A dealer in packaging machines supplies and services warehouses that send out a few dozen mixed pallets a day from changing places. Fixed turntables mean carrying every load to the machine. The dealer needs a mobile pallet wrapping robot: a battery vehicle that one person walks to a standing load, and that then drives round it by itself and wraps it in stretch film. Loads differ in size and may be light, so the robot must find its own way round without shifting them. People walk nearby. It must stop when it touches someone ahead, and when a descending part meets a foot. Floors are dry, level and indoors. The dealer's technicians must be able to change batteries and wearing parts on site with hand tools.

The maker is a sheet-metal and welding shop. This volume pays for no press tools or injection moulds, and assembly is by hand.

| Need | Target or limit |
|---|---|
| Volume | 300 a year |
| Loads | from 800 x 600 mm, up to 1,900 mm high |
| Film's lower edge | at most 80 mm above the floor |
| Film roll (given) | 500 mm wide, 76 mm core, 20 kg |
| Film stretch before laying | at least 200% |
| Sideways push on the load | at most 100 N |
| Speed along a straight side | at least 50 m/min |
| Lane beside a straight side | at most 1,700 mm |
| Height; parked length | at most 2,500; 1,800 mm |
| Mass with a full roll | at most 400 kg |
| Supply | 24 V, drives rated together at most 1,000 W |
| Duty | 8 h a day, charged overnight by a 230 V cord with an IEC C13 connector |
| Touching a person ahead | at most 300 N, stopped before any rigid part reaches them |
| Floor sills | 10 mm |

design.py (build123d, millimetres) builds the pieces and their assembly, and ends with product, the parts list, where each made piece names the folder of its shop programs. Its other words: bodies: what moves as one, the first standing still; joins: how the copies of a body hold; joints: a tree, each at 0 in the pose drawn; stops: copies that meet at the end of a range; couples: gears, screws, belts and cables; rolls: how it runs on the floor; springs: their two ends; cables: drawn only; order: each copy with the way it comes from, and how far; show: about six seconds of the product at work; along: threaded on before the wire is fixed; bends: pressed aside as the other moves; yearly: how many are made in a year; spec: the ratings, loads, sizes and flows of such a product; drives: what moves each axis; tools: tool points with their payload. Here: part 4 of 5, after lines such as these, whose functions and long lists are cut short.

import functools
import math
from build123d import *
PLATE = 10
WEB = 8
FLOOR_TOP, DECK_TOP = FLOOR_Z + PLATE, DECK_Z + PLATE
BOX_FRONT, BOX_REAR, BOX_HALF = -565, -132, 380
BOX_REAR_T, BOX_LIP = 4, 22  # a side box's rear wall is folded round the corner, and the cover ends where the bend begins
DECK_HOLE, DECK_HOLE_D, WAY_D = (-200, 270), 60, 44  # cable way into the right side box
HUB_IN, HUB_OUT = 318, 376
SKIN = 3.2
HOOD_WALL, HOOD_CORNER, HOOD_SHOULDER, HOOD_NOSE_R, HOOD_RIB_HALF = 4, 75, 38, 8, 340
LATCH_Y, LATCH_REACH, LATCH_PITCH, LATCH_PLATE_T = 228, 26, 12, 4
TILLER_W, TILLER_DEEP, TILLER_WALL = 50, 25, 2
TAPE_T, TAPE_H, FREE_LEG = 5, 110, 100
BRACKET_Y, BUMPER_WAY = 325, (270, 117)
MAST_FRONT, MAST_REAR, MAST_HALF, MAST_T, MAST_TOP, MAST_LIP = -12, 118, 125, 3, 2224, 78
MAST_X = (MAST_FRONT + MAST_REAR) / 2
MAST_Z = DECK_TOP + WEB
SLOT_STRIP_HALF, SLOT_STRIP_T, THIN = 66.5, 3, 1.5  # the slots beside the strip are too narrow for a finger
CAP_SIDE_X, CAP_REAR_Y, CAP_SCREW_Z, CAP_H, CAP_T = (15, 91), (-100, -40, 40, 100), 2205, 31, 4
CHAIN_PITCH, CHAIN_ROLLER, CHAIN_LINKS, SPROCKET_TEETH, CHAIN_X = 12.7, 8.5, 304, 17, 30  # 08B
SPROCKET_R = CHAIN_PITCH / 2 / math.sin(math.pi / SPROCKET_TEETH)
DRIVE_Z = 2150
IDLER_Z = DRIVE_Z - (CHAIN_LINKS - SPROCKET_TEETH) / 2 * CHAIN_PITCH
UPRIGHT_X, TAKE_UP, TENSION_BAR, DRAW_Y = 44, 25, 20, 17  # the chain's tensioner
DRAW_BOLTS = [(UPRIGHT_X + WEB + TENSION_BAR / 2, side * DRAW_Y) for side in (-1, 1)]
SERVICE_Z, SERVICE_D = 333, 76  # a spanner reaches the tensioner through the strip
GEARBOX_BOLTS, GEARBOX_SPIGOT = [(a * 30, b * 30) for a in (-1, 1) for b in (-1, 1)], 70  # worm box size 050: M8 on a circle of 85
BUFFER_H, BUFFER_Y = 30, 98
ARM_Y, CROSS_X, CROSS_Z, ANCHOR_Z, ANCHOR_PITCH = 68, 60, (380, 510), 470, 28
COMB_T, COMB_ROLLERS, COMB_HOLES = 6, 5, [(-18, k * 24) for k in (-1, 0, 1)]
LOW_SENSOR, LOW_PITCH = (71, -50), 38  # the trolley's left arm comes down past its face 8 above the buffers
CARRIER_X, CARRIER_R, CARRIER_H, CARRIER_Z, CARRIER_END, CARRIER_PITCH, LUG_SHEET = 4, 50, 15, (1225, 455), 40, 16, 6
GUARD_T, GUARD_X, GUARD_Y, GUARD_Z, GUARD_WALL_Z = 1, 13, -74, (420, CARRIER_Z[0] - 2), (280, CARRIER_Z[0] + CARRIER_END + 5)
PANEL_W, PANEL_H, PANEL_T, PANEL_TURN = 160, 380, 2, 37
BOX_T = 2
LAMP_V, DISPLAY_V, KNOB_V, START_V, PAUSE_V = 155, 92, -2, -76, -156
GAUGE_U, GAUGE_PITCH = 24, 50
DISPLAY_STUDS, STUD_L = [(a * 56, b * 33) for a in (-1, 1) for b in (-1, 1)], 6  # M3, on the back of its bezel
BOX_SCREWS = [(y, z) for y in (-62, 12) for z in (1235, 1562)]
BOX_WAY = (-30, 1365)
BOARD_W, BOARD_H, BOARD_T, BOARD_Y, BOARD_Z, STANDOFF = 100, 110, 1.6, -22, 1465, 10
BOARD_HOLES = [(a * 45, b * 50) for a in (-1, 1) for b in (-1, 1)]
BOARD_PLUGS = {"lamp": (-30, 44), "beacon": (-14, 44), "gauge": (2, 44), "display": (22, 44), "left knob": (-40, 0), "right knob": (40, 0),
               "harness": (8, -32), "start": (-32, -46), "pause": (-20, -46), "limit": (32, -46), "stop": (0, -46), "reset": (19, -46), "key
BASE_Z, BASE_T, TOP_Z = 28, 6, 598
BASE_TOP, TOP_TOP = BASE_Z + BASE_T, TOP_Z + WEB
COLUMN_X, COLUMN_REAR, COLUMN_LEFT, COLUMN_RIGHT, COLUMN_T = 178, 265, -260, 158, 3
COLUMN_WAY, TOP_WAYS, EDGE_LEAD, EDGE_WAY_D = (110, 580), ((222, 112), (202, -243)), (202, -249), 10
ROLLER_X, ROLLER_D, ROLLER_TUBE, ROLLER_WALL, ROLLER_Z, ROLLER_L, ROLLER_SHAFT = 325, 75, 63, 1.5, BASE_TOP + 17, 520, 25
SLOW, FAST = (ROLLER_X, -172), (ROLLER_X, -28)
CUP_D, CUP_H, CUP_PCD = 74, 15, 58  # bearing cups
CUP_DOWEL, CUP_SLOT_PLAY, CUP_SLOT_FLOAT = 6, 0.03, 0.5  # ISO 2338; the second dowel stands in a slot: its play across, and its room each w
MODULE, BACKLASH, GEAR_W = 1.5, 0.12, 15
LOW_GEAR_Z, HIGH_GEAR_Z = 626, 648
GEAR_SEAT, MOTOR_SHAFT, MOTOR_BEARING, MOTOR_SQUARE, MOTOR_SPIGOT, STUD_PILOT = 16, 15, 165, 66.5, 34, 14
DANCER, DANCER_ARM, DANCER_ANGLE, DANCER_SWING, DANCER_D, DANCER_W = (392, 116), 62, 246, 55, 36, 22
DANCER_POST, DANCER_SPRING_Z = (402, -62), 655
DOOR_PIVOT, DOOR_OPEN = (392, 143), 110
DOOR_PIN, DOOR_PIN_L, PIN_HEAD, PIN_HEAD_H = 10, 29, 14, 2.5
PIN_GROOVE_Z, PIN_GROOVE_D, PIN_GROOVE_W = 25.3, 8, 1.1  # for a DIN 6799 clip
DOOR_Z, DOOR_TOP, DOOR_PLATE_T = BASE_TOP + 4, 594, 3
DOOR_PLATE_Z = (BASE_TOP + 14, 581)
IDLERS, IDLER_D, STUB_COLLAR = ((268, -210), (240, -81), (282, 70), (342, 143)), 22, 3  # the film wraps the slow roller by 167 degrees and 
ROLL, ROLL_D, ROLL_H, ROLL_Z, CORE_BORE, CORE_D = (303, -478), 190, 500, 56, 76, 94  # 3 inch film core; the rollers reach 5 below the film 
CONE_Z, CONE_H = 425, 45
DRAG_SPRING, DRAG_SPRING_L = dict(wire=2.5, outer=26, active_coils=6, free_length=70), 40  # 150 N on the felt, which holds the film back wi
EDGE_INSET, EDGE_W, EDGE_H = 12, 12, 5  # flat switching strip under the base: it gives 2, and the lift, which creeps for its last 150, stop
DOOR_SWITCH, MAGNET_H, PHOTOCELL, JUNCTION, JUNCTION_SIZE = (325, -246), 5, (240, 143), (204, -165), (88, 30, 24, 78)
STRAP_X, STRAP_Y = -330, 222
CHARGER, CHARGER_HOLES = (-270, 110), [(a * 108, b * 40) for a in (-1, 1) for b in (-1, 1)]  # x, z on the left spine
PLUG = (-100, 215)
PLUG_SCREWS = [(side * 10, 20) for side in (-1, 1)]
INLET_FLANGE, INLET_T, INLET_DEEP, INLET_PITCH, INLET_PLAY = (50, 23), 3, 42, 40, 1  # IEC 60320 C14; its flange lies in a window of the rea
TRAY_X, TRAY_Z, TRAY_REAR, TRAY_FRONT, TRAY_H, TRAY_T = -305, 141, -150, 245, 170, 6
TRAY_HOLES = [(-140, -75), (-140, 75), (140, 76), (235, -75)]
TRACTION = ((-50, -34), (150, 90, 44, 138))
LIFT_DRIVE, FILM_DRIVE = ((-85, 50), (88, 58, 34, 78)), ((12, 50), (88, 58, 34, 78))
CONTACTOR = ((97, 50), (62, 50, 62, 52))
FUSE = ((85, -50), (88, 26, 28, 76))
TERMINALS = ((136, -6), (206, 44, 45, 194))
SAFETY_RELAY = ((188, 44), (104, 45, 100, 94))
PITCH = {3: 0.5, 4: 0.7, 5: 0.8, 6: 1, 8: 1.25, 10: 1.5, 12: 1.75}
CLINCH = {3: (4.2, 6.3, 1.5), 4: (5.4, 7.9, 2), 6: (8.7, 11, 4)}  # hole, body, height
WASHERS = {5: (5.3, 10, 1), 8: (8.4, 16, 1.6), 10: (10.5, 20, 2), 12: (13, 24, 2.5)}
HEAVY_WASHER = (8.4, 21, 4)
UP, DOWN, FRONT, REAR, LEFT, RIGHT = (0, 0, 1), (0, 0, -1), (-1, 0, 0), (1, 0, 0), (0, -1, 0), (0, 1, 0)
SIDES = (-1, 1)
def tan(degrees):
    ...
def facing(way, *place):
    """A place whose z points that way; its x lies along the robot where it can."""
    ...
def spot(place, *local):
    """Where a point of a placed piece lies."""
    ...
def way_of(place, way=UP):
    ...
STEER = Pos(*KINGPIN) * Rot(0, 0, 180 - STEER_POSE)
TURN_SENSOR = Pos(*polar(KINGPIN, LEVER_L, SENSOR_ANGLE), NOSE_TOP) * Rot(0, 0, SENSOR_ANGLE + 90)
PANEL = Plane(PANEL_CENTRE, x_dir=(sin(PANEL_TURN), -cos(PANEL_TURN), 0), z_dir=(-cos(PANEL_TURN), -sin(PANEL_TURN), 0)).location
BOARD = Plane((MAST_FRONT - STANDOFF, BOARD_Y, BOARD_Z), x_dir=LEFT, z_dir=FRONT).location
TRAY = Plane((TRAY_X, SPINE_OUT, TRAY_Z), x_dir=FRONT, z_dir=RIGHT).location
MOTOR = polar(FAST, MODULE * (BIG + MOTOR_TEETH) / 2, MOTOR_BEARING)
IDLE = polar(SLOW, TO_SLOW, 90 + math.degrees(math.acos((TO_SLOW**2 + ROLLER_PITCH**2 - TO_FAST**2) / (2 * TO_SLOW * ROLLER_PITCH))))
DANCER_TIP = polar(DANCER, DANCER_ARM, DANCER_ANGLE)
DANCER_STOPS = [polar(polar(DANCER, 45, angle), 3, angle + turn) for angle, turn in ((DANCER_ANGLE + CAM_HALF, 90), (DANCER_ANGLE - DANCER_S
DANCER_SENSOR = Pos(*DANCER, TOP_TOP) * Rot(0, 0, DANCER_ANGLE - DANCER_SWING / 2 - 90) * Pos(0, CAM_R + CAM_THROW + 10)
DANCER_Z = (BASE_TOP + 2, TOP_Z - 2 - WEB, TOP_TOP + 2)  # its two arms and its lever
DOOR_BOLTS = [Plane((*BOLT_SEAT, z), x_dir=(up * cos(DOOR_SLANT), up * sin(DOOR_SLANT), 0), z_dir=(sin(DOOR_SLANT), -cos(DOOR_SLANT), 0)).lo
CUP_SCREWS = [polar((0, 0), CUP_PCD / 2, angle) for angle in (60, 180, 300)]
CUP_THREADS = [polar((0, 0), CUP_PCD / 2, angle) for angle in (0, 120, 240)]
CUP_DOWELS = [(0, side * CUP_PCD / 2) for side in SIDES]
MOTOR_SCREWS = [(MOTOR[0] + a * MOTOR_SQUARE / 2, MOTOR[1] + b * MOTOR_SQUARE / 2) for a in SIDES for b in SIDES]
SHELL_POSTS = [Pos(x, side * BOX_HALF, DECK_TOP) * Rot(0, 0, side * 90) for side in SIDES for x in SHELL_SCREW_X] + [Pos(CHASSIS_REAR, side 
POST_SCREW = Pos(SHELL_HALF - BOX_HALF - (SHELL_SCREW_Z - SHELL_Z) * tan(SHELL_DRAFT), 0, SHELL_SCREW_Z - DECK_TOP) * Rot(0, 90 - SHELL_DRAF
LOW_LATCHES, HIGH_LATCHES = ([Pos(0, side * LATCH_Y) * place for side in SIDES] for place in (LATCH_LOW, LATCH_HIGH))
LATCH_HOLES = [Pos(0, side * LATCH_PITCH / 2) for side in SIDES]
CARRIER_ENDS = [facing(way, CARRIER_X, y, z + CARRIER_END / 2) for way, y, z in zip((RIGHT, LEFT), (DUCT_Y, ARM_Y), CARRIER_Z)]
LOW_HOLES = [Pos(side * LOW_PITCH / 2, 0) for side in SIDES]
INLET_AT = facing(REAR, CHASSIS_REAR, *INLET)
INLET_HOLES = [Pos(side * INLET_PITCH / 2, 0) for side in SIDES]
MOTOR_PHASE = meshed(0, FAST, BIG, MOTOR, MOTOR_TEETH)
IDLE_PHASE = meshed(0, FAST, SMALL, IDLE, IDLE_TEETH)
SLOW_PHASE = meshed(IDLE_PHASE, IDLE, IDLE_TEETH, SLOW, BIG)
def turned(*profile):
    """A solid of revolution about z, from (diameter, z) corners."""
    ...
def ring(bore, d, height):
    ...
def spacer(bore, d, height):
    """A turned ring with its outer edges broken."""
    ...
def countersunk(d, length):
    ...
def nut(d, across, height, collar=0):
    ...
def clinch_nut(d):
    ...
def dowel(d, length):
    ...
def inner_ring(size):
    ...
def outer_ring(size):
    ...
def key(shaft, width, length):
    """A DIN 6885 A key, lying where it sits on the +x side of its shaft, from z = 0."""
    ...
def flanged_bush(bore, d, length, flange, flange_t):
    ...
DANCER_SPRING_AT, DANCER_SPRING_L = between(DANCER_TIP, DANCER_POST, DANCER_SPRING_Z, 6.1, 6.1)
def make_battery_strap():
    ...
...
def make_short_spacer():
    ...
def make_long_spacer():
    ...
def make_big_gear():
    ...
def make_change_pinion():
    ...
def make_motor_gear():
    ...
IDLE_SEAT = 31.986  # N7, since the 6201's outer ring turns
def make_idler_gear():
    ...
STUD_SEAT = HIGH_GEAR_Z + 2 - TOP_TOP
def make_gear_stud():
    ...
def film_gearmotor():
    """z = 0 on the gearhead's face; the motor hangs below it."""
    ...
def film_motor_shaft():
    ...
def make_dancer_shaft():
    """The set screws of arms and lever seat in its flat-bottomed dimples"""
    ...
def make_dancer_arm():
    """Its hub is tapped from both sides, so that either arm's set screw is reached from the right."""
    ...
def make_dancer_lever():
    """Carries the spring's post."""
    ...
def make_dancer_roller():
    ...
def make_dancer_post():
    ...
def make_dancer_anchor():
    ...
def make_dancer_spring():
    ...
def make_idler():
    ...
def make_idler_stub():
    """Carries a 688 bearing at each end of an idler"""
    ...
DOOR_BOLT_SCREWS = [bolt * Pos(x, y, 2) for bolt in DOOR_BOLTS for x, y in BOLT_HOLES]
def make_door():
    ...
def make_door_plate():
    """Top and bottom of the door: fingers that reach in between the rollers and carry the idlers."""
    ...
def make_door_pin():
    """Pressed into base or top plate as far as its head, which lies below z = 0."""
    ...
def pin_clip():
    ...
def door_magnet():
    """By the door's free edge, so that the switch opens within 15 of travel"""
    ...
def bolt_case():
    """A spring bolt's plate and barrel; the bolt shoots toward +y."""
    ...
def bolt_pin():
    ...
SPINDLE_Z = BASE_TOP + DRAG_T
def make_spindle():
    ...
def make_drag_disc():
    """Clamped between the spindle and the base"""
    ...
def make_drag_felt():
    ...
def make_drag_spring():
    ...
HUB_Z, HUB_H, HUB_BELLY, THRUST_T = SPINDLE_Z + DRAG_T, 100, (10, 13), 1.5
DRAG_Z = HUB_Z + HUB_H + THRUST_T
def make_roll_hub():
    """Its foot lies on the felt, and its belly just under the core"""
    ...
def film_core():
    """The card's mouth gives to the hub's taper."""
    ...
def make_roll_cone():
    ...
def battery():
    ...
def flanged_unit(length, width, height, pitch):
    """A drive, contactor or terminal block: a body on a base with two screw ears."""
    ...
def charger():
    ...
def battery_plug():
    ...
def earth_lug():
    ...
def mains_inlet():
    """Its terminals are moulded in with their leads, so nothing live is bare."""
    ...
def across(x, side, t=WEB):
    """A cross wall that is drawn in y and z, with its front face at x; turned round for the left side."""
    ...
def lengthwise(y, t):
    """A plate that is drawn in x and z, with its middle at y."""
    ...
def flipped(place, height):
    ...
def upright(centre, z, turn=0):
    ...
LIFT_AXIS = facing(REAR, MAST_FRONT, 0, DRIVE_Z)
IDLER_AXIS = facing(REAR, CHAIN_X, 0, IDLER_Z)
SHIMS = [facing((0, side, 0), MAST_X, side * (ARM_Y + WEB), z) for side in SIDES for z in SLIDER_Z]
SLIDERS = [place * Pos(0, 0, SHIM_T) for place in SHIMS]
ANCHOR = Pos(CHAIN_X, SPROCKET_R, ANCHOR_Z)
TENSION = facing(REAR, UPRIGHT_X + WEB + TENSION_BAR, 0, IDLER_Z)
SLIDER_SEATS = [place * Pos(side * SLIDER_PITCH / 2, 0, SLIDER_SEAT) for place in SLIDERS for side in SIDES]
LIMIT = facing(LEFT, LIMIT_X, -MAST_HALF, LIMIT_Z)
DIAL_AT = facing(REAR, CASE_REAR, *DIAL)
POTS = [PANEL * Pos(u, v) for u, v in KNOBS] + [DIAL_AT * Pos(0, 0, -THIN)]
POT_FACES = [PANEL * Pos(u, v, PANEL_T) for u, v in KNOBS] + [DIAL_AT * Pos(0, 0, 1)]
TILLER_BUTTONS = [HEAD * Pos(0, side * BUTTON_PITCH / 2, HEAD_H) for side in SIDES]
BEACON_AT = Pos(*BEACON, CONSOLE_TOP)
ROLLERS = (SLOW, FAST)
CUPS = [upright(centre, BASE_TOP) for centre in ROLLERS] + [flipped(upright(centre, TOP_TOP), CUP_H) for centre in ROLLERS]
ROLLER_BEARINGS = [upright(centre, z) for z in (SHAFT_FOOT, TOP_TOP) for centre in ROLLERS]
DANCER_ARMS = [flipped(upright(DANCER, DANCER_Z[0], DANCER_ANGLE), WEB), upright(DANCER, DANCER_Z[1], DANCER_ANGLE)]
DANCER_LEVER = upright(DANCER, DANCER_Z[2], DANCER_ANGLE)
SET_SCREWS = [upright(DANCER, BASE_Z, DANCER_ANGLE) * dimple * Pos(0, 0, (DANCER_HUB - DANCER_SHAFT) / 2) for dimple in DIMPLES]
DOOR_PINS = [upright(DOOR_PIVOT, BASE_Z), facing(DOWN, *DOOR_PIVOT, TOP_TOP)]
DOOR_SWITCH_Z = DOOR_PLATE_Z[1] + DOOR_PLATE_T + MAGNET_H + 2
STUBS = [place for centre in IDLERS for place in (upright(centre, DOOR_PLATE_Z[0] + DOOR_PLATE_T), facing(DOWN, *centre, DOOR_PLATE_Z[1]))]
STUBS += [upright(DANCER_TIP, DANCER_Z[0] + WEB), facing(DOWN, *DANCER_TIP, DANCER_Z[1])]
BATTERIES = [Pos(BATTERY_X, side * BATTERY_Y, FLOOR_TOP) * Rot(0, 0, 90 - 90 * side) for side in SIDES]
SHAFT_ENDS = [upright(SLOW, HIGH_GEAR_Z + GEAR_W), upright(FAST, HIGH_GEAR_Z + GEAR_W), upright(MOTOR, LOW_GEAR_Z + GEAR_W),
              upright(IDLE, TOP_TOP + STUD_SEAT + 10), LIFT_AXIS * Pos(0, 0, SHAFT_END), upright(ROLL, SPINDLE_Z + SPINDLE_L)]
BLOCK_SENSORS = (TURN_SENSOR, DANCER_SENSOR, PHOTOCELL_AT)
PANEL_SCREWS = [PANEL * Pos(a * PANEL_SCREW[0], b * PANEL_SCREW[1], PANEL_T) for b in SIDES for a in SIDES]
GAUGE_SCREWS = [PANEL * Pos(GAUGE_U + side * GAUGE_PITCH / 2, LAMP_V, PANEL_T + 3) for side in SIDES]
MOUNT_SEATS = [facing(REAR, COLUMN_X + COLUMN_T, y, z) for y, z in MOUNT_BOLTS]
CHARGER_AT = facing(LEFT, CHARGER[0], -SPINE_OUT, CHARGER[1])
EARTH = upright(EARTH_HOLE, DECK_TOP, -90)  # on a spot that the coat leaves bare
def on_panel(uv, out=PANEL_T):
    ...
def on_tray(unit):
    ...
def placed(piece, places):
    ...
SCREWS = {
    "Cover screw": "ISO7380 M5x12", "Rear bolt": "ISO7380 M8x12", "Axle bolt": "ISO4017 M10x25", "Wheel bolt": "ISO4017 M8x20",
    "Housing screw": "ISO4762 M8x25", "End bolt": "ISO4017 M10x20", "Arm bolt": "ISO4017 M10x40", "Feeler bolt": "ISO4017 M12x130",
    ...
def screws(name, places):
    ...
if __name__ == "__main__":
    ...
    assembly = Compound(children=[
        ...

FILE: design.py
        *placed(clinch_nut(6), [facing(FRONT, MAST_REAR - MAST_T - CAP_T, y, CAP_SCREW_Z) for y in CAP_REAR_Y]),  # Clinch nut M6
        *screws("Cap rear screw", CAP_REAR_SCREWS),  # Cap rear screw
        *screws("Strip screw", STRIP_SCREWS),  # Strip screw
        *placed(buffer(), [facing(way, MAST_X, side * BUFFER_Y, z) for way, z in ((UP, MAST_Z), (DOWN, MAST_TOP - CAP_T)) for side in SIDES]),  # Buffer
        LIFT_AXIS * lift_gearmotor(),  # Lift gearmotor-1
        LIFT_AXIS * lift_shaft(),  # Lift shaft-1
        *screws("Gearbox screw", [LIFT_AXIS * Pos(x, y, MAST_T) for x, y in GEARBOX_BOLTS]),  # Gearbox screw

        LIFT_AXIS * Pos(0, 0, SHAFT_END - SPROCKET_W - SPROCKET_HUB + 2) * key(20, 6, 22),  # Sprocket key-1
        facing(REAR, CHAIN_X, 0, DRIVE_Z) * drive_sprocket(),  # Drive sprocket-1
        IDLER_AXIS * sprocket(42, -5, 5, IDLE_SEAT),  # Idler sprocket-1
        *placed(outer_ring("6201"), [IDLER_AXIS * Pos(0, 0, -5), upright(IDLE, TOP_TOP + STUD_SEAT)]),  # Idler bearing outer
        *placed(inner_ring("6201"), [IDLER_AXIS * Pos(0, 0, -5), upright(IDLE, TOP_TOP + STUD_SEAT)]),  # Idler bearing inner
        IDLER_AXIS * Pos(0, 0, -5) * make_idler_stud(),  # Idler stud-1
        IDLER_AXIS * Pos(0, 0, 5) * make_idler_spacer(),  # Idler spacer-1
        Pos(UPRIGHT_X + WEB + TENSION_BAR / 2, 0, IDLER_Z) * make_tension_block(),  # Tension block-1
        TENSION * ring(*WASHERS[8]),  # Tension washer-1
        *screws("Tension bolt", [TENSION * Pos(0, 0, WASHERS[8][2])]),  # Tension bolt
        *screws("Draw bolt", [upright(place, IDLER_Z + TENSION_BAR / 2) for place in DRAW_BOLTS]),  # Draw bolt
        facing(REAR, CHAIN_X, 0, (DRIVE_Z + IDLER_Z) / 2) * lift_chain(),  # Lift chain-1
        upright(LOW_SENSOR, MAST_Z) * low_sensor(),  # Low sensor-1
        *screws("Foot screw", [upright(LOW_SENSOR, MAST_Z + 3) * hole for hole in LOW_HOLES]),  # Foot screw
        LIMIT * limit_switch(),  # Limit switch-1
        LIMIT * limit_lever(),  # Limit lever-1
        *screws("Limit screw", [place * Pos(0, 0, 13.3) for place in LIMIT_SCREWS]),  # Limit screw
        facing(REAR, MAST_FRONT, *MOTOR_WAY) * grommet(24, MAST_T),  # Grommet-1
        make_cowl_band(),  # Cowl band-1
        *placed(make_cowl_side(), [lengthwise(side * (MAST_HALF + THIN / 2), THIN) for side in SIDES]),  # Cowl side
        *screws("Cowl screw", COWL_SCREW_AT),  # Cowl screw
        # trolley
        *placed(make_trolley_arm(), [lengthwise(side * (ARM_Y + WEB / 2), WEB) for side in SIDES]),  # Trolley arm
        across(CROSS_X, 1) * make_trolley_web(),  # Trolley web-1
        across(COLUMN_X - PLATE, 1) * make_mount_plate(),  # Mount plate-1
        CARRIER_ENDS[1] * make_trolley_lug(),  # Trolley lug-1
        *placed(make_slider_shim(), SHIMS),  # Slider shim
        *placed(make_slider(), SLIDERS),  # Slider
        *placed(ring(*WASHERS[8]), SLIDER_SEATS),  # Slider washer
        *screws("Slider screw", [place * Pos(0, 0, WASHERS[8][2]) for place in SLIDER_SEATS]),  # Slider screw
        ANCHOR * make_chain_anchor(),  # Chain anchor-1
        *screws("Anchor screw", [facing(REAR, CROSS_X + WEB, SPROCKET_R, ANCHOR_Z + side * ANCHOR_PITCH / 2) for side in SIDES]),  # Anchor screw
        ANCHOR * across(-COMB_T / 2, 1) * make_chain_comb(),  # Chain comb-1
        *screws("Comb screw", [facing(REAR, CROSS_X + WEB, SPROCKET_R + y, ANCHOR_Z + z) for y, z in COMB_HOLES]),  # Comb screw
        # control box
        make_console(),  # Console-1
        make_console_top(),  # Console top-1
        make_console_bottom(),  # Console bottom-1
        *screws("Console screw", [facing(FRONT, MAST_FRONT - BOX_T, y, z) for y, z in BOX_SCREWS]),  # Console screw
        facing(REAR, MAST_FRONT - BOX_T, *BOX_WAY) * grommet(WAY_D, BOX_T + MAST_T),  # Console grommet-1
        *placed(ring(3, 4.2, STANDOFF), [BOARD * Pos(x, y, -STANDOFF) for x, y in BOARD_HOLES]),  # Standoff
        BOARD * make_controller_board(),  # Controller board-1
        *screws("Board screw", [BOARD * Pos(x, y, BOARD_T) for x, y in BOARD_HOLES]),  # Board screw
        PANEL * make_panel(),  # Panel-1
        *screws("Panel screw", PANEL_SCREWS),  # Panel screw
        *placed(push_button(), [on_panel(START)] + TILLER_BUTTONS),  # Green button
        on_panel(PAUSE) * push_button(),  # Pause button-1
        on_panel(RESET) * push_button(),  # Reset button-1
        on_panel(LAMP) * pilot_lamp(),  # Pilot lamp-1
        on_panel(STOP) * stop_plate(),  # Stop plate-1
        on_panel(STOP, PANEL_T + 1) * stop_button(),  # Stop button-1
        BEACON_AT * beacon(),  # Beacon-1
        KEY_AT * key_switch(),  # Key switch-1
        *placed(ring(22, 29, 7), [on_panel(uv, -7) for uv in (START, PAUSE, RESET, LAMP, STOP)] + [place * Pos(0, 0, -9) for place in (*TILLER_BUTTONS, BEACON_AT, KEY_AT)]),  # Locking ring
        on_panel((0, DISPLAY_V)) * display(),  # Display-1
        *placed(nut(3, 5.5, 2.4), [flipped(on_panel((u, DISPLAY_V + v)), -PANEL_T) for u, v in DISPLAY_STUDS]),  # Display nut
        on_panel((GAUGE_U, LAMP_V)) * battery_gauge(),  # Battery gauge-1
        *screws("Gauge screw", GAUGE_SCREWS),  # Gauge screw
        *placed(clinch_nut(3), [flipped(place, -3 - PANEL_T) for place in GAUGE_SCREWS] + [flipped(place, -2 - THIN) for place in DOOR_BOLT_SCREWS]),  # Clinch nut M3
        *placed(potentiometer(), POTS),  # Potentiometer
        *placed(potentiometer_shaft(), POTS),  # Knob shaft
        *placed(nut(10, 16, 5), POT_FACES),  # Bush nut
        *placed(knob(), [place * Pos(0, 0, 4) for place in POTS]),  # Knob
        # film carriage
        Pos(0, 0, BASE_Z) * make_carriage_base(),  # Carriage base-1
        make_column(),  # Column-1
        Pos(0, 0, TOP_Z) * make_top_plate(),  # Top plate-1
        Pos(0, 0, BASE_Z) * safety_edge(),  # Safety edge-1
        facing(DOWN, *EDGE_LEAD, BASE_TOP) * grommet(EDGE_WAY_D, BASE_T),  # Base grommet-1
        *placed(grommet(24, WEB), [facing(DOWN, *way, TOP_TOP) for way in TOP_WAYS] + [facing(REAR, BOX_FRONT, side * BUMPER_WAY[0], BUMPER_WAY[1]) for side in SIDES]),  # Plate grommet
        *placed(cable_holder(), [place * Pos(0, 0, -COLUMN_T) for place in COLUMN_SCREWS]),  # Cable holder
        *screws("Column screw", COLUMN_SCREWS),  # Column screw
        *placed(ring(*WASHERS[10]), MOUNT_SEATS),  # Mount washer
        *screws("Mount bolt", [place * Pos(0, 0, WASHERS[10][2]) for place in MOUNT_SEATS]),  # Mount bolt
        *placed(make_slot_cover(), [upright(centre, TOP_TOP) for centre in ROLLERS]),  # Slot cover
        make_gear_case(),  # Gear case-1
        *screws("Case screw", CASE_SCREWS + [Pos(x + u, y + v, TOP_TOP + THIN) for x, y in ROLLERS for u, v in SLOT_SCREWS]),  # Case screw
        DIAL_AT * make_dial(),  # Dial-1
        *placed(make_bearing_cup(), CUPS),  # Bearing cup
        *placed(dowel(CUP_DOWEL, 20), [Pos(x + u, y + v, TOP_Z) for x, y in ROLLERS for u, v in CUP_DOWELS]),  # Cup dowel
        *screws("Cup screw", [facing(DOWN, x + u, y + v, BASE_Z) for x, y in ROLLERS for u, v in CUP_THREADS] + [Pos(x + u, y + v, TOP_TOP + CUP_H) for x, y in ROLLERS for u, v in CUP_SCREWS]),  # Cup screw
        *placed(outer_ring("6004"), ROLLER_BEARINGS),  # Roller bearing outer
        *placed(inner_ring("6004"), ROLLER_BEARINGS),  # Roller bearing inner
        *placed(make_roller_shaft(), [upright(SLOW, 0, SLOW_PHASE), upright(FAST, 0)]),  # Roller shaft
        *placed(make_roller_tube(), [upright(centre, ROLLER_Z) for centre in ROLLERS]),  # Roller tube
        *placed(make_roller_end(), [upright(centre, z) for centre in ROLLERS for z in (ROLLER_Z + 2, ROLLER_Z + ROLLER_L - 6)]),  # Roller end
        *placed(make_roller_sleeve(), [upright(centre, ROLLER_Z) for centre in ROLLERS]),  # Roller sleeve
        upright(SLOW, TOP_TOP + 12) * make_long_spacer(),  # Long spacer-1
        upright(FAST, TOP_TOP + 12) * make_short_spacer(),  # Short spacer-1
        *placed(key(GEAR_SEAT, 5, 12), [upright(SLOW, KEYSEAT_Z[1] - 12, SLOW_PHASE), upright(MOTOR, LOW_GEAR_Z + 1, MOTOR_PHASE) * Pos((MOTOR_SHAFT - GEAR_SEAT) / 2, 0)]),  # Short key
        upright(FAST, KEYSEAT_Z[0]) * key(GEAR_SEAT, 5, KEYSEAT_Z[1] - KEYSEAT_Z[0]),  # Long key-1
        *placed(make_big_gear(), [upright(SLOW, HIGH_GEAR_Z, SLOW_PHASE), upright(FAST, LOW_GEAR_Z)]),  # Big gear
        upright(FAST, LOW_GEAR_Z + GEAR_W) * make_change_pinion(),  # Change pinion-1
        upright(MOTOR, LOW_GEAR_Z, MOTOR_PHASE) * make_motor_gear(),  # Motor gear-1
        upright(IDLE, HIGH_GEAR_Z, IDLE_PHASE) * make_idler_gear(),  # Idler gear-1
        upright(IDLE, TOP_TOP) * make_gear_stud(),  # Gear stud-1
        facing(DOWN, *IDLE, TOP_Z) * ring(*HEAVY_WASHER),  # Stud washer-1
        *screws("Stud screw", [facing(DOWN, *IDLE, TOP_Z - HEAVY_WASHER[2])]),  # Stud screw
        *placed(make_gear_washer(), SHAFT_ENDS),  # Gear washer
        *screws("Shaft screw", [place * Pos(0, 0, 3) for place in SHAFT_ENDS]),  # Shaft screw
        upright(MOTOR, TOP_Z) * film_gearmotor(),  # Film gearmotor-1
        upright(MOTOR, TOP_Z, MOTOR_PHASE) * film_motor_shaft(),  # Film motor shaft-1
        *screws("Motor screw", [upright(place, TOP_TOP) for place in MOTOR_SCREWS]),  # Motor screw
        *placed(flanged_bush(12.1, 16, BASE_T, 22, 2), [upright(DANCER, z) for z in (BASE_TOP, TOP_TOP)]),  # Dancer bush
        upright(DANCER, BASE_Z, DANCER_ANGLE) * make_dancer_shaft(),  # Dancer shaft-1
        *placed(make_dancer_arm(), DANCER_ARMS),  # Dancer arm
        DANCER_LEVER * make_dancer_lever(),  # Dancer lever-1
        *placed(turned((0, -10), (3.8, -10), (5, -9.4), (5, 0), (0, 0)), SET_SCREWS),  # Set screw
        *placed(countersunk(5, 16), [arm * Pos(DANCER_ARM, 0, WEB) for arm in DANCER_ARMS] + [DANCER_LEVER * facing(DOWN, DANCER_ARM, 0, 0)]),  # Arm screw
        upright(DANCER_TIP, DANCER_Z[0] + WEB + STUB_COLLAR) * make_dancer_roller(),  # Dancer roller-1
        upright(DANCER_TIP, DANCER_Z[2] + WEB) * make_dancer_post(),  # Dancer post-1
        upright(DANCER_POST, TOP_TOP) * make_dancer_anchor(),  # Dancer anchor-1
        *screws("Post screw", [facing(DOWN, *DANCER_POST, TOP_Z)]),  # Post screw
        DANCER_SPRING_AT * make_dancer_spring(),  # Dancer spring-1
        *placed(dowel(6, 20), [upright(place, TOP_Z) for place in DANCER_STOPS]),  # Stop pin
        TURN_SENSOR * block_sensor(),  # Turn sensor-1
        DANCER_SENSOR * block_sensor(),  # Dancer sensor-1
        PHOTOCELL_AT * block_sensor(),  # Photocell-1
        *screws("Sensor screw", [place * Pos(side * 12, 0, 14) for place in BLOCK_SENSORS for side in SIDES]),  # Sensor screw
        make_door(),  # Door-1
        *placed(make_door_plate(), [Pos(0, 0, z) for z in DOOR_PLATE_Z]),  # Door plate
        *placed(make_door_pin(), DOOR_PINS),  # Door pin
        *placed(pin_clip(), [pin * Pos(0, 0, PIN_GROOVE_Z) for pin in DOOR_PINS]),  # Pin clip
        *placed(ring(DOOR_PIN + 0.2, 18, 13.9), [upright(DOOR_PIVOT, z) for z in (BASE_TOP + 0.05, TOP_Z - 13.95)]),  # Door spacer
        upright(DOOR_SWITCH, DOOR_PLATE_Z[1] + DOOR_PLATE_T) * door_magnet(),  # Door magnet-1
        facing(DOWN, *DOOR_SWITCH, DOOR_SWITCH_Z) * barrel_sensor(),  # Door switch-1
        upright(DOOR_SWITCH, TOP_TOP) * nut(12, 18, 6),  # Switch nut-1
        *placed(make_idler(), [stub * Pos(0, 0, STUB_COLLAR) for stub in STUBS[:8:2]]),  # Idler
        *placed(make_idler_stub(), STUBS),  # Idler stub
        *placed(outer_ring("688"), [stub * Pos(0, 0, STUB_COLLAR) for stub in STUBS]),  # Small bearing outer
        *placed(inner_ring("688"), [stub * Pos(0, 0, STUB_COLLAR) for stub in STUBS]),  # Small bearing inner
        *screws("Stub screw", [flipped(stub, -DOOR_PLATE_T) for stub in STUBS[:8]]),  # Stub screw
        *placed(bolt_case(), DOOR_BOLTS),  # Bolt case
        *placed(bolt_pin(), DOOR_BOLTS),  # Bolt pin
        *screws("Bolt screw", DOOR_BOLT_SCREWS),  # Bolt screw
        upright(ROLL, SPINDLE_Z) * make_spindle(),  # Spindle-1
        *screws("Spindle screw", [facing(DOWN, *ROLL, BASE_Z)]),  # Spindle screw
        upright(ROLL, BASE_TOP) * make_drag_disc(),  # Drag disc-1
        upright(ROLL, SPINDLE_Z) * make_drag_felt(),  # Drag felt-1
        upright(ROLL, HUB_Z) * make_roll_hub(),  # Roll hub-1
        upright(ROLL, HUB_Z + HUB_H) * ring(18.2, 32, THRUST_T),  # Thrust washer-1
        upright(ROLL, DRAG_Z) * make_drag_spring(),  # Drag spring-1
        upright(ROLL, DRAG_Z + DRAG_SPRING_L) * spacer(18, 36, 13),  # Drag collar-1
        upright(ROLL, CONE_Z) * make_roll_cone(),  # Roll cone-1
        upright(ROLL, ROLL_Z) * film_core(),  # Film core-1
        upright(ROLL, ROLL_Z) * ring(CORE_D, ROLL_D, ROLL_H),  # Film roll-1
        # electrics in the chassis
        *placed(battery(), BATTERIES),  # Battery
        Pos(STRAP_X, 0, DECK_TOP) * make_battery_strap(),  # Battery strap-1
        *screws("Strap bolt", [Pos(STRAP_X, side * STRAP_Y, DECK_TOP + 3) for side in SIDES]),  # Strap bolt
        CHARGER_AT * charger(),  # Charger-1
        *screws("Charger screw", [CHARGER_AT * Pos(x, y, 2) for x, y in CHARGER_HOLES]),  # Charger screw
        upright(PLUG, DECK_TOP) * battery_plug(),  # Battery plug-1
        *screws("Plug screw", [upright(PLUG, DECK_TOP + 16) * Pos(x, y) for x, y in PLUG_SCREWS]),  # Plug screw
        INLET_AT * mains_inlet(),  # Mains inlet-1
        *screws("Inlet screw", [INLET_AT * hole * Pos(0, 0, INLET_T) for hole in INLET_HOLES]),  # Inlet screw
        EARTH * ring(*WASHERS[5]),  # Lock washer-1
        EARTH * Pos(0, 0, WASHERS[5][2]) * earth_lug(),  # Earth lug-1
        *screws("Earth screw", [EARTH * Pos(0, 0, WASHERS[5][2] + 1)]),  # Earth screw
        TRAY * make_electrical_plate(),  # Electrical plate-1
        *screws("Tray screw", [TRAY * Pos(x, y, TRAY_T) for x, y in TRAY_HOLES]),  # Tray screw
        on_tray(TRACTION) * flanged_unit(*TRACTION[1]),  # Traction controller-1
        *placed(flanged_unit(*LIFT_DRIVE[1]), [on_tray(LIFT_DRIVE), on_tray(FILM_DRIVE)]),  # Motor drive
        on_tray(CONTACTOR) * flanged_unit(*CONTACTOR[1]),  # Contactor-1
        on_tray(FUSE) * flanged_unit(*FUSE[1]),  # Main fuse-1
        on_tray(TERMINALS) * flanged_unit(*TERMINALS[1]),  # Terminal block-1
        on_tray(SAFETY_RELAY) * flanged_unit(*SAFETY_RELAY[1]),  # Safety relay-1
        JUNCTION_AT * flanged_unit(*JUNCTION_SIZE),  # Carriage terminals-1
        *screws("Unit screw", [TRAY * Pos(*place, TRAY_T + 3) for unit in TRAY_UNITS for place in unit_screws(unit)]),  # Unit screw
        *screws("Junction screw", [JUNCTION_AT * Pos(side * JUNCTION_SIZE[3] / 2, 0, 3) for side in SIDES]),  # Junction screw
        # shell and hood
        make_shell(),  # Shell-1
        *screws("Shell screw", [post * POST_SCREW for post in SHELL_POSTS]),  # Shell screw
        make_hood(),  # Hood-1
        *placed(hood_latch(), [Pos(0, side * LATCH_Y) for side in SIDES]),  # Hood latch
        *placed(latch_lever(), [Pos(0, side * LATCH_Y) for side in SIDES]),  # Latch lever
        *placed(latch_keeper(), [Pos(0, side * LATCH_Y) for side in SIDES]),  # Latch keeper
        *placed(make_latch_plate(), [flipped(latch, -SKIN) for latch in LOW_LATCHES] + [flipped(latch, -HOOD_WALL) for latch in HIGH_LATCHES]),  # Latch plate
        *screws("Latch screw", [latch * hole * Pos(0, 0, 4) for latch in LOW_LATCHES + HIGH_LATCHES for hole in LATCH_HOLES]),  # Latch screw
    ])


# ---- The product
def copies(name, first, last=None):
    """Copies first to last of a piece; one number gives that many from the first."""
    first, last = (1, first) if last is None else (first, last)
    return [f"{name}-{k}" for k in range(first, last + 1)]


def ones(*names):
    return [f"{name}-1" for name in names]


def put(names, way=UP, travel=60, **more):
    return {"put": [names] if isinstance(names, str) else list(names), "from": list(way), "travel": travel, **more}


def put_along(names, *moves):
    return {"put": [names] if isinstance(names, str) else list(names), "path": [list(move) for move in moves]}


def group(name, *steps):
    return {"group": name, "steps": list(steps)}


def first(*names):
    return {"put": list(names)}


def bearing(name, k):
    return [f"{name} outer-{k}", f"{name} inner-{k}"]

def joined(how, one, *others):
    return [[other, one, how] for other in others]


def hinge(name, on, at, axis=UP, **more):
    return {"name": name, "type": "hinge", "on": on, "moves": name, "at": list(at), "axis": list(axis), **more}


def thread(male, d, pitch, start, end):
    return {"male": male, "d": d, "pitch": pitch, "from": list(start), "to": list(end)}


def cable(d, finish, *corners):
    """A cable along straight runs with bends of 3.3 diameters; a body's name, or another radius, holds for the corners after it."""
    body, radius, points = "frame", 3.3 * d, []
    for corner in corners:
        if isinstance(corner, str):
            body = corner
        elif isinstance(corner, (int, float)):
            radius = corner
        else:
            points.append((body, Vector(corner), radius))
    runs = [(b[1] - a[1]).normalized() for a, b in zip(points, points[1:])]
    through = [(*points[0][:2], runs[0])]
    for (body, point, radius), before, after in zip(points[1:], runs, runs[1:]):
        reach = max(radius * tan(before.get_angle(after) / 2), 2)
        through += [(body, point - before * reach, before), (body, point + after * reach, after)]
    through.append((*points[-1][:2], runs[-1]))
    return {"d": d, "finish": finish, "through": [[body, [round(v, 2) for v in point], [round(v, 4) for v in way]] for body, point, way in through]}


def terminal(unit, x=0, y=0, out=0):
    """A point on the face of a unit of the electrical plate, or so far in front of it."""
    return spot(on_tray(unit), x, y, unit[1][2] + out)


def leaves(unit, x, y, level):
    """From a unit's terminal straight out to the level in the side box at which its cable runs."""
    start = terminal(unit, x, y)
    return start, (start[0], level, start[2])


def plug(name, out=BOARD_T):
    return spot(BOARD, *BOARD_PLUGS[name], out)


def panel_lead(uv, depth, name):
    """From the back of a panel device to its plug on the controller board."""
    return cable(3, BLACK, spot(on_panel(uv), 0, 0, -depth), spot(on_panel(uv), 0, 0, -depth - 12), plug(name, 20), plug(name))


UNDER_GEARS = TOP_TOP + 12


def junction_lead(d, x, y, *corners):
    """From an end of the carriage's terminal block along the top plate, below the gears, as far as y."""
    end = JUNCTION[1] + math.copysign(JUNCTION_SIZE[3] / 2 - 6, y - JUNCTION[1])
    return cable(d, BLACK, "carriage", (x, end, UNDER_GEARS), (x, y, UNDER_GEARS), *corners)


GREY, BLUE, ZINC = "#566878 paint", "#0b52b8 paint", "zinc steel"
BLACK, RED = "black rubber", "#b02018 plastic"
S235, S355, DC01, FREE_CUT, C45 = "mild steel S235", "structural steel S355", "steel DC01", "free-cutting steel 11SMnPb30", "steel C45"
MADE = [
    (S235, GREY, "Floor, Deck, Left spine, Right spine, Well wall, Box front, Box rear, Axle hanger, Cross tube, Nose plate, Steering stop, Buffer lug, Shell post, Anchor post, Rear plate"),
    (S235, GREY, "Yoke, Cheek, Tiller stop, Feeler arm, Arm sleeve, Feeler spacer, Tiller block, Tiller, Tiller head, Head floor, Grip, Mast, Mast foot, Idler upright, Strip tab, Mast lug, Mast cap"),
    (S355, GREY, "Kingpin, Front axle"),
    (DC01, GREY, "Side cover, Cable guard, Head cap, Cowl band, Cowl side, Console, Console top, Console bottom"),
    (DC01, "#3a5672 paint", "Gear case"),
    (S235, BLUE, "Carriage base, Column, Top plate, Door plate"),
    (DC01, BLUE, "Door"),
    (DC01, ZINC, "Slot cover, Slider shim, Cable cover"),
    (S235, ZINC, "Hub washer, Axle washer, Gear washer, Steering housing, Lever post, Battery strap, Latch plate, Bumper bracket, Bumper clamp, Tension block"),
    (S355, ZINC, "Steering lever, Chain comb"),
    (S235, ZINC, "Trolley arm, Trolley web, Trolley lug, Mount plate, Chain anchor, Dancer arm, Dancer lever, Drag disc"),
    (S235, "steel", "Roller tube, Roller end"),
    (S355, "steel", "Roller shaft"),
    (FREE_CUT, ZINC, "Lever spacer, Bearing spacer, Idler stud, Idler spacer, Short spacer, Long spacer, Gear stud, Dancer shaft, Dancer post, Dancer anchor, Idler stub, Door pin, Spindle"),
    (C45, "blackened steel", "Big gear, Change pinion, Motor gear, Idler gear"),
    ("aluminium 6061-T6", "aluminium", "Bearing cup, Idler"),
    ("aluminium 5052-H32", "#2f62b8 anodised aluminium", "Panel"),
    ("aluminium 5052-H32", "aluminium", "Dial, Electrical plate"),
    ("stainless steel 304", "stainless steel", "Slot strip"),
    ("spring steel", "black paint", "Bumper strip"),
    ("spring steel", "blackened steel", "Steering spring, Drag spring, Dancer spring"),
    ("rubber NR", BLACK, "Bumper band, Bumper lip, Bumper rib, Roller sleeve"),
    ("acetal (POM)", "#e8e4d4 plastic", "Slider, Dancer roller"),
    ("PA6", "black plastic", "Roll hub, Roll cone"),
    ("phenolic laminate", "#6a4428 plastic", "Friction washer"),
    ("felt", "grey felt", "Drag felt"),
    ("ABS", "#0a58dc plastic", "Shell"),
    ("HDPE", "#e2e2de plastic", "Hood"),
    ("FR4", "green", "Controller board"),
]

TRANSAXLE = "transaxle: DC motor 24 V 450 W 3000 rpm with 45:1 gearbox, differential and spring-applied brake 6 N m, on in 25 ms"
DRIVE_WHEEL = "drive wheel 250 x 50, rubber on aluminium, bore 20 with keyway"
FRONT_WHEEL = "wheel 160 x 50, rubber on aluminium, with sealed ball bearings, bore 20"
FEELER_WHEEL = "wheel 400 x 50, polyurethane on polyamide, with sealed ball bearings, bore 12"
LIFT_MOTOR = "DC motor 24 V 250 W 1750 rpm with spring-applied brake 1 N m, Hall encoder and worm gearbox size 050, 80:1"
FILM_MOTOR = "DC motor 24 V 250 W 1800 rpm with 3:1 gearhead"
LIMIT_SWITCH = "limit switch with spring leaf lever 24 V 3 A"
POTENTIOMETER = "potentiometer 10 k, 24 mm, 270 degrees"
SPRING_BOLT = "spring-loaded barrel bolt 64 x 28"
TOGGLE_LATCH = "toggle latch 70 x 24, sprung past centre"
PANEL_THREAD = [thread(True, 22, 1, (0, 0, 0), (0, 0, -16))]


def bought(name, finish, material, grams, *threads, **more):
    return {"bought": name, "finish": finish, "material": material, "grams": grams, **({"threads": list(threads)} if threads else {}), **more}


def end_thread(d, z, depth):
    return thread(False, d, PITCH[d], (0, 0, z), (0, 0, z - depth))


BOUGHT = {
    "Transaxle": bought(TRANSAXLE, "#35373a paint", "aluminium", 15000),
    "Half shaft": bought(TRANSAXLE, "steel", "steel", 560, end_thread(8, HUB_OUT - 0.5, 20)),
    "Drive wheel": bought(DRIVE_WHEEL, "aluminium", "aluminium", 1500),
    "Drive tyre": bought(DRIVE_WHEEL, "#2c2c30 rubber", "rubber", 1300),
    "Front wheel bearing": bought(FRONT_WHEEL, "steel", "steel", 260),
    "Front wheel": bought(FRONT_WHEEL, "aluminium", "aluminium", 650),
    "Front tyre": bought(FRONT_WHEEL, "#2c2c30 rubber", "rubber", 550),
    "Feeler bearing": bought(FEELER_WHEEL, "steel", "steel", 260),
    "Feeler wheel": bought(FEELER_WHEEL, "black plastic", "PA6", 1100),
    "Feeler tyre": bought(FEELER_WHEEL, "#2c2c30 rubber", "rubber", 1070),
    "Lift gearmotor": bought(LIFT_MOTOR, "black paint", "aluminium", 7700, *[thread(False, 8, 1.25, (x, y, 0), (x, y, -14)) for x, y in GEARBOX_BOLTS]),
    "Lift shaft": bought(LIFT_MOTOR, "steel", "steel", 450, end_thread(6, SHAFT_END - 0.5, 14)),
    "Film gearmotor": bought(FILM_MOTOR, "black paint", "aluminium", 4500, *[thread(False, 6, 1, (x - MOTOR[0], y - MOTOR[1], 0), (x - MOTOR[0], y - MOTOR[1], -14)) for x, y in MOTOR_SCREWS]),
    "Film motor shaft": bought(FILM_MOTOR, "steel", "steel", 180, end_thread(6, LOW_GEAR_Z - TOP_Z + GEAR_W - 0.5, 14)),
    "Drive sprocket": bought("sprocket 08B 17 teeth, bore 20 with keyway, hardened", "blackened steel", "steel C45", 380),
    "Idler sprocket": bought("idler sprocket 08B 17 teeth, bore 32 N7, hardened", "blackened steel", "steel C45", 170),
    "Lift chain": bought(f"roller chain 08B-1, {CHAIN_LINKS} links", "blackened steel", "steel", 2700),
    "Wheel key": bought("parallel key DIN 6885 A 6 x 6 x 40", "steel", "steel C45", 11),
    "Sprocket key": bought("parallel key DIN 6885 A 6 x 6 x 22", "steel", "steel C45", 6),
    "Long key": bought("parallel key DIN 6885 A 5 x 5 x 32", "steel", "steel C45", 6),
    "Short key": bought("parallel key DIN 6885 A 5 x 5 x 12", "steel", "steel C45", 2),
    "Dancer bush": bought("flanged plain bush 12 x 16 x 8, polymer", "#d8d0a8 plastic", "acetal", 2),
    "Door spacer": bought("nylon spacer 10.2 x 18 x 14", "white plastic", "PA6", 3),
    "Thrust washer": bought("thrust washer 18 x 32 x 1.5, polymer", "#d8d0a8 plastic", "acetal", 1),
    "Drag collar": bought("clamp collar 18 x 36 x 13 with its screw", ZINC, "steel", 75),
    "Stud washer": bought("heavy washer DIN 7349 M8", ZINC, "steel", 9),
    "Steering buffer": bought("rubber buffer 40 x 30 with M8 stud, 70 Shore A", BLACK, "rubber", 60, thread(True, 8, 1.25, (0, 0, 0), (0, 0, -10))),
    "Service plug": bought(f"blind rubber grommet {SERVICE_D} x {SLOT_STRIP_T}", BLACK, "rubber", 16),
    "Carrier end": bought(f"end bracket of energy chain 15 x 22, R {CARRIER_R}, with strain relief", "black plastic", "PA6-GF30", 7),
    "Socket": bought("panel socket, keyed, 4 contacts 30 A and 32 contacts 5 A", "#8a8e90 plastic", "PBT-GF30", 45),
    "Plug": bought("cable plug with latching hood, keyed, 4 contacts 30 A and 32 contacts 5 A", "black plastic", "PBT-GF30", 70),
    "Cable holder": bought("screw-on cable holder with M4 insert", "black plastic", "PA6", 4, end_thread(4, 0, 8)),
    "Buffer": bought("rubber buffer 30 x 30 with M6 stud, cut to 4", BLACK, "rubber", 30, thread(True, 6, 1, (0, 0, 0), (0, 0, -4))),
    **{name: bought(f"rubber grommet {d} x {wall}, bore {d - 6}", BLACK, "rubber", grams) for name, d, wall, grams in (
        ("Grommet", 24, MAST_T, 2.5), ("Plate grommet", 24, WEB, 3.5), ("Console grommet", WAY_D, BOX_T + MAST_T, 6), ("Box grommet", WAY_D, BOX_REAR_T, 5.5), ("Wall grommet", WAY_D, WEB, 7), ("Deck grommet", DECK_HOLE_D, PLATE, 11), ("Tiller grommet", TILLER_WAY_D, TILLER_WALL, 1), ("Base grommet", EDGE_WAY_D, BASE_T, 1))},
    "Cable clip": bought("self-adhesive cable tie mount with tie", "black plastic", "PA6", 2),
    "Weld nut": bought("hexagon weld nut DIN 929 M8", GREY, "steel", 6, thread(False, 8, 1.25, (0, 0, 0), (0, 0, 6.5))),
    "Safety edge": bought(f"self-adhesive flat switching strip {EDGE_W} x {EDGE_H} with 8k2 end resistor, 24 V, made up as a frame", BLACK, "rubber", 130),
    "Bolt case": bought(SPRING_BOLT, "stainless steel", "stainless steel 304", 45),
    "Bolt pin": bought(SPRING_BOLT, "stainless steel", "stainless steel 304", 22),
    "Hood latch": bought(TOGGLE_LATCH, "black plastic", "PA6", 4),
    "Latch lever": bought(TOGGLE_LATCH, "black plastic", "PA6", 6),
    "Latch keeper": bought("keeper 22 x 24 for a toggle latch", "black plastic", "PA6", 4),
    "Limit switch": bought(LIMIT_SWITCH, "white plastic", "PBT-GF30", 70),
    "Limit lever": bought(LIMIT_SWITCH, "#8a6a4a plastic", "spring steel", 1.7, flexible=True),
    "Bumper switch": bought(f"pressure-sensitive switching strip {TAPE_H} x {TAPE_T} with sealed eyelets and 8k2 end resistor, trips at 30 N, 24 V", BLACK, "rubber", 820),
    "Door switch": bought("coded magnetic safety switch M12 x 1, two contacts, on at 5 mm and off at 12, 24 V 0.2 A", "#b02018 plastic", "PBT-GF30", 25, thread(True, 12, 1, (0, 0, 0), (0, 0, -45))),
    "Tiller sensor": bought("inductive safety sensor M12 x 1, flush, range 4 mm, two safe outputs, 24 V", "steel", "brass", 30, thread(True, 12, 1, (0, 0, 0), (0, 0, -45))),
    "Door magnet": bought("coded actuator 14 x 5 with M4 stud, for a magnetic safety switch", "#b02018 plastic", "PBT-GF30", 4, thread(True, 4, 0.7, (0, 0, 0), (0, 0, -DOOR_PLATE_T))),
    "Low sensor": bought("inductive block proximity switch 26 x 26, range 10 mm, 24 V", "#d8b020 plastic", "PBT-GF30", 60),
    "Turn sensor": bought("analogue inductive sensor 24 V, 0 to 10 V", "#d8b020 plastic", "PBT-GF30", 30),
    "Dancer sensor": bought("analogue inductive sensor 24 V, 0 to 10 V", "#d8b020 plastic", "PBT-GF30", 30),
    "Photocell": bought("diffuse photoelectric sensor 24 V, 1 m", "black plastic", "PBT-GF30", 30),
    "Green button": bought("push button 22 mm, green, 24 V", "#14885a plastic", "PA6", 25, *PANEL_THREAD),
    "Pause button": bought("push button 22 mm, yellow, 24 V", "#e8b818 plastic", "PA6", 25, *PANEL_THREAD),
    "Reset button": bought("push button 22 mm, blue, 24 V", "#2098d8 plastic", "PA6", 25, *PANEL_THREAD),
    "Key switch": bought("key switch 22 mm, key free when off, 24 V 3 A", "black plastic", "PA6", 55, *PANEL_THREAD),
    "Pilot lamp": bought("pilot lamp 22 mm, green, 24 V 0.4 W", "#14a06a plastic", "PC", 20, *PANEL_THREAD),
    "Stop button": bought("emergency stop button 22 mm, 40 mm head, twist release, two contacts, 24 V 6 A", "#e03828 plastic", "PA6", 50, *PANEL_THREAD),
    "Stop plate": bought("emergency stop legend plate 44 x 44", "#e8d020 plastic", "PC", 2),
    "Beacon": bought("LED beacon 66 mm, red, 24 V 2 W", "#c01818 plastic", "PC", 60, *PANEL_THREAD),
    "Locking ring": bought("locking ring M22 x 1", "black plastic", "PA6", 3, thread(False, 22, 1, (0, 0, 0), (0, 0, 7))),
    "Display": bought("LCD module 20 x 4 with bezel and four M3 studs, I2C, 5 V 0.3 W", "#3a423e plastic", "PC", 90, *[thread(True, 3, PITCH[3], (u, v, 0), (u, v, -STUD_L)) for u, v in DISPLAY_STUDS]),
    "Battery gauge": bought("battery gauge 24 V", "black plastic", "ABS", 35),
    "Potentiometer": bought(POTENTIOMETER, "steel", "steel", 18, thread(True, 10, 0.75, (0, 0, 0), (0, 0, 9))),
    "Knob shaft": bought(POTENTIOMETER, "aluminium", "aluminium", 2),
    "Knob": bought("push-on pointer knob 26 mm for a 6 mm knurled shaft", "black plastic", "ABS", 5),
    "Battery": bought("gel battery 12 V 103 Ah with handles", "#2a2c2e plastic", "ABS", 32000),
    "Charger": bought("sealed battery charger 230 V to 24 V 10 A, fused", "black paint", "aluminium", 2000),
    "Battery plug": bought("two-pole battery connector pair 80 A", "#b02018 plastic", "PC", 90),
    "Lock washer": bought("serrated lock washer DIN 6798 A M5", ZINC, "spring steel", 0.4),
    "Earth lug": bought("crimp ring lug M5 for 1.5 mm2", "steel", "copper", 1.5),
    "Mains inlet": bought("mains inlet IEC 60320 C14, 230 V, with moulded-on leads", "black plastic", "PA6", 35),
    "Traction controller": bought("DC traction controller 24 V 70 A with ramps, creep input, brake output and charge interlock", "#30343a plastic", "aluminium", 700),
    "Motor drive": bought("reversing DC motor drive 24 V, 30 A peak, with 15 A fuse, 0 to 5 V set-point, brake output and limit inputs", "#30343a plastic", "aluminium", 220),
    "Contactor": bought("main contactor 24 V 100 A, coil 0.15 A", "black plastic", "PBT-GF30", 400),
    "Main fuse": bought("fuse holder with 60 A strip fuse", "#b02018 plastic", "PBT-GF30", 70),
    "Terminal block": bought("terminal block, 24 two-level ways 30 A at 6.2 pitch and 4 fused ways", "#8a8e90 plastic", "PA6", 380),
    "Carriage terminals": bought("terminal block, 12 ways 10 A at 5 pitch", "#8a8e90 plastic", "PA6", 50),
    "Safety relay": bought("safety controller 24 V 3 W, 10 ms: three two-channel inputs, two 8k2 inputs, muting, six semiconductor outputs 2 A, two status outputs", "#e8d020 plastic", "PA6", 350),
    "Film core": bought("roll of stretch film 500 mm on a 76 mm core", "#c0a890 plastic", "card", 1000, prop=True),
    "Film roll": bought("roll of stretch film 500 mm on a 76 mm core", "#e0e2da plastic", "HDPE", 9800, prop=True),
}
STANDARD = {
    **SCREWS, "Washer M12": "ISO7089 M12", "Lock nut": "ISO7040 M12", "Mast washer": "ISO7089 M10", "Mount washer": "ISO7089 M10", "Tension washer": "ISO7089 M8", "Slider washer": "ISO7089 M8", "Switch nut": "ISO4035 M12x1", "Sensor nut": "ISO4035 M12x1", "Bush nut": "ISO4035 M10x0.75",
    "Stop pin": "ISO2338 6x20", "Cup dowel": f"ISO2338 {CUP_DOWEL}x20", "Pin clip": f"DIN6799 {PIN_GROOVE_D}", "Set screw": "ISO4026 M5x10", "Arm screw": "ISO10642 M5x16", "Display nut": "ISO4032 M3",
    "Standoff": "STANDOFF M3x10", "Duct standoff": f"STANDOFF M4x{GUARD_X - MAST_FRONT}", **{f"Clinch nut M{d}": f"CLINCH M{d}" for d in CLINCH},
    **{f"{name} bearing {which}": f"BEARING {size}" for name, size in (("Kingpin", 6205), ("Idler", 6201), ("Roller", 6004), ("Small", 688)) for which in ("inner", "outer")},
}

KNOB_NAMES = ("travel knob", "wrap knob", "tension knob")
BODIES = {
    "frame": ["Floor-1"],
    **{f"{side} wheel": [f"{name}-{k}" for name in ("Half shaft", "Wheel key", "Drive wheel", "Drive tyre", "Hub washer", "Wheel bolt")] for k, side in ((1, "left"), (2, "right"))},
    "steering": ones("Kingpin", "Front axle", "Yoke", "Lever spacer", "Bearing spacer", "Steering lever", "Lever post", "Feeler arm", "Feeler bearing", "Feeler spacer", "Feeler bolt", "Tiller bolt", "Tiller sensor", "Sensor nut")
    + [copy for name in ("Kingpin bearing inner", "Cheek", "Tiller stop", "Front wheel bearing", "Arm sleeve", "Arm bolt", "Washer M12", "Lock nut", "Friction washer") for copy in copies(name, 2)]
    + copies("Axle washer", 3) + copies("End bolt", 3),
    **{f"{side} front wheel": [f"Front wheel-{k}", f"Front tyre-{k}"] for k, side in ((1, "left"), (2, "right"))},
    "feeler": ones("Feeler wheel", "Feeler tyre"),
    "tiller": ones("Tiller block", "Tiller", "Head floor", "Tiller head", "Grip", "Head cap", "Tiller grommet") + copies("Clinch nut M4", 2) + copies("Head screw", 2) + copies("Green button", 2, 3) + copies("Locking ring", 6, 7),
    "hood": ones("Hood") + copies("Latch plate", 3, 4) + copies("Latch keeper", 2) + copies("Latch screw", 5, 8),
    "left latch": ["Latch lever-1"],
    "right latch": ["Latch lever-2"],
    "drive sprocket": ones("Lift shaft", "Sprocket key", "Drive sprocket") + ["Gear washer-5", "Shaft screw-5"],
    "idler sprocket": ones("Idler sprocket", "Idler bearing outer"),
    "carriage": ones("Trolley web", "Trolley lug", "Mount plate", "Chain anchor", "Chain comb", "Carriage base", "Base grommet", "Safety edge", "Column", "Top plate", "Gear case", "Dial", "Gear stud", "Stud washer", "Stud screw", "Film gearmotor",
                     "Dancer anchor", "Post screw", "Dancer spring", "Dancer sensor", "Photocell", "Door switch", "Switch nut", "Carriage terminals",
                     "Spindle", "Spindle screw", "Drag disc", "Drag felt", "Thrust washer", "Drag spring", "Drag collar")
    + [copy for name, count in (("Trolley arm", 2), ("Slider", 4), ("Slider shim", 4), ("Slider washer", 8), ("Slider screw", 8), ("Anchor screw", 2), ("Comb screw", 3), ("Mount washer", 4), ("Mount bolt", 4),
                                ("Slot cover", 2), ("Case screw", 8), ("Bearing cup", 4), ("Cup dowel", 4), ("Cup screw", 12), ("Roller bearing outer", 4), ("Motor screw", 4), ("Dancer bush", 2), ("Stop pin", 2),
                                ("Door pin", 2), ("Pin clip", 2), ("Door spacer", 2), ("Junction screw", 2), ("Plate grommet", 2), ("Cable holder", 2), ("Column screw", 2)) for copy in copies(name, count)]
    + copies("Sensor screw", 3, 6) + copies("Carrier screw", 3, 4) + copies("Socket screw", 3, 4)
    + ["Carrier end-2", "Socket-2", "Plug-2", "Potentiometer-3", "Bush nut-3", "Idler bearing inner-2", "Gear washer-4", "Shaft screw-4", "Gear washer-6", "Shaft screw-6"],
    **{f"{speed} roller": [f"{name}-{k}" for name in ("Roller shaft", "Roller tube", "Roller sleeve", "Big gear", "Gear washer", "Shaft screw", "Roller bearing inner")]
       + [f"Roller bearing inner-{k + 2}", *copies("Roller end", 2 * k - 1, 2 * k), *ones(*own)]
       for k, speed, own in ((1, "slow", ("Long spacer", "Short key")), (2, "fast", ("Short spacer", "Long key", "Change pinion")))},
    "film motor": ones("Film motor shaft", "Motor gear") + ["Short key-2", "Gear washer-3", "Shaft screw-3"],
    "idler gear": ["Idler gear-1", "Idler bearing outer-2"],
    "dancer": ones("Dancer shaft", "Dancer lever", "Dancer post") + copies("Dancer arm", 2) + copies("Set screw", 3) + copies("Arm screw", 3) + copies("Idler stub", 9, 10) + copies("Small bearing inner", 9, 10),
    "dancer roller": ["Dancer roller-1", *copies("Small bearing outer", 9, 10)],
    "door": ["Door-1", "Door magnet-1", *copies("Door plate", 2), *copies("Bolt case", 2), *copies("Clinch nut M3", 3, 10)] + [copy for name in ("Idler stub", "Small bearing inner", "Stub screw", "Bolt screw") for copy in copies(name, 8)],
    **{f"idler {k}": [f"Idler-{k}", *copies("Small bearing outer", 2 * k - 1, 2 * k)] for k in range(1, 5)},
    **{name: [f"Knob-{k}", f"Knob shaft-{k}"] for k, name in enumerate(KNOB_NAMES, 1)},
    "lower bolt": ["Bolt pin-1"],
    "upper bolt": ["Bolt pin-2"],
    "film roll": ones("Roll hub", "Roll cone", "Film core", "Film roll"),
}

# The frames are MIG welded, sheet under 3 mm by TIG.
JOINS = [
    *joined("weld", "Floor-1", *ones("Left spine", "Right spine", "Well wall"), *copies("Box front", 2), *copies("Box rear", 2)),
    *[join for k, side in ((1, "Left"), (2, "Right")) for join in joined("weld", f"{side} spine-1", f"Box front-{k}", f"Box rear-{k}", f"Axle hanger-{k}", "Well wall-1", "Cross tube-1", "Deck-1")],
    *joined("weld", "Cross tube-1", *copies("Box front", 2), "Nose plate-1"),
    *joined("weld", "Deck-1", "Cross tube-1", "Anchor post-1", *copies("Box rear", 2), *copies("Shell post", 6)),
    *joined("weld", "Nose plate-1", "Steering stop-1", "Buffer lug-1"),
    *joined("press", "Steering housing-1", *copies("Kingpin bearing outer", 2)),
    *joined("weld", "Kingpin-1", "Front axle-1", "Yoke-1"),
    *[join for cheek in copies("Cheek", 2) for join in joined("weld", cheek, "Yoke-1", *copies("Tiller stop", 2))],
    *joined("weld", "Feeler arm-1", "Feeler spacer-1", *copies("Arm sleeve", 2)),
    ["Lever post-1", "Steering lever-1", "weld"],
    *joined("weld", "Tiller-1", "Tiller block-1", "Head floor-1", "Grip-1"),
    *joined("weld", "Tiller head-1", "Head floor-1", "Grip-1"),
    ["Bumper lip-1", "Bumper band-1", "glue"],
    ["Bumper rib-1", "Bumper strip-1", "glue"],
    *joined("weld", "Mast foot-1", "Mast-1", "Idler upright-1", "Strip tab-1"),
    *joined("weld", "Mast-1", "Cable guard-1", "Mast lug-1"),
    *joined("press", "Mast-1", *copies("Duct standoff", 3)),
    *joined("glue", "Mast-1", *copies("Cable clip", 4)),
    *joined("glue", "Mast cap-1", *copies("Cable clip", 5, 6)),
    *[[f"Plug-{k}", f"Socket-{k}", "press"] for k in (1, 2)],
    ["Trolley lug-1", "Trolley arm-2", "weld"],
    *joined("weld", "Mast cap-1", *copies("Weld nut", 4)),
    *[join for sheet, nuts in (("Mast cap-1", ("Clinch nut M6", 4)), ("Head cap-1", ("Clinch nut M4", 2)), ("Console bottom-1", ("Clinch nut M4", 3, 4)), ("Console top-1", ("Clinch nut M4", 5, 6)),
                               ("Panel-1", ("Clinch nut M3", 2)), ("Door-1", ("Clinch nut M3", 3, 10))) for join in joined("press", sheet, *copies(*nuts))],
    ["Idler bearing outer-1", "Idler sprocket-1", "press"],
    ["Idler bearing outer-2", "Idler gear-1", "press"],
    *joined("weld", "Cowl band-1", *copies("Cowl side", 2)),
    *[join for arm in copies("Trolley arm", 2) for join in joined("weld", arm, "Trolley web-1", "Mount plate-1")],
    *joined("weld", "Console-1", "Console top-1", "Console bottom-1"),
    *joined("press", "Console-1", *copies("Standoff", 4)),
    *[[f"Knob-{k}", f"Knob shaft-{k}", "press"] for k in (1, 2, 3)],
    *joined("weld", "Column-1", "Carriage base-1", "Top plate-1"),
    *joined("press", "Carriage base-1", "Dancer bush-1", "Door pin-1"),
    ["Safety edge-1", "Carriage base-1", "glue"],
    *[[f"Pin clip-{k}", f"Door pin-{k}", "snap"] for k in (1, 2)],
    *joined("press", "Top plate-1", "Dancer bush-2", "Door pin-2", *copies("Stop pin", 2), *copies("Cup dowel", 4)),
    *[[f"Roller bearing inner-{k}", f"Roller shaft-{2 - k % 2}", "press"] for k in range(1, 5)],
    *[[f"Roller bearing outer-{k}", f"Bearing cup-{k}", "press"] for k in range(1, 5)],
    *[[f"Roller end-{2 * k - n}", f"{name}-{k}", "weld"] for k in (1, 2) for n in (0, 1) for name in ("Roller shaft", "Roller tube")],
    *[[f"Roller sleeve-{k}", f"Roller tube-{k}", "overmould"] for k in (1, 2)],
    *[[f"Small bearing outer-{k}", f"Idler-{(k + 1) // 2}" if k < 9 else "Dancer roller-1", "press"] for k in range(1, 11)],
    *[[f"Small bearing inner-{k}", f"Idler stub-{k}", "press"] for k in range(1, 11)],
    *joined("weld", "Door-1", *copies("Door plate", 2)),
    ["Drag felt-1", "Drag disc-1", "glue"],  # a bonded lining
    ["Drag collar-1", "Spindle-1", "clamp"],
    ["Film core-1", "Roll hub-1", "rests"],  # wedged on the taper by its weight
    *joined("rests", "Floor-1", *copies("Battery", 2)),
    *joined("glue", "Shell-1", *copies("Latch plate", 2)),
]

STEER_LEFT, STEER_RIGHT = way_of(STEER, RIGHT), way_of(STEER, LEFT)
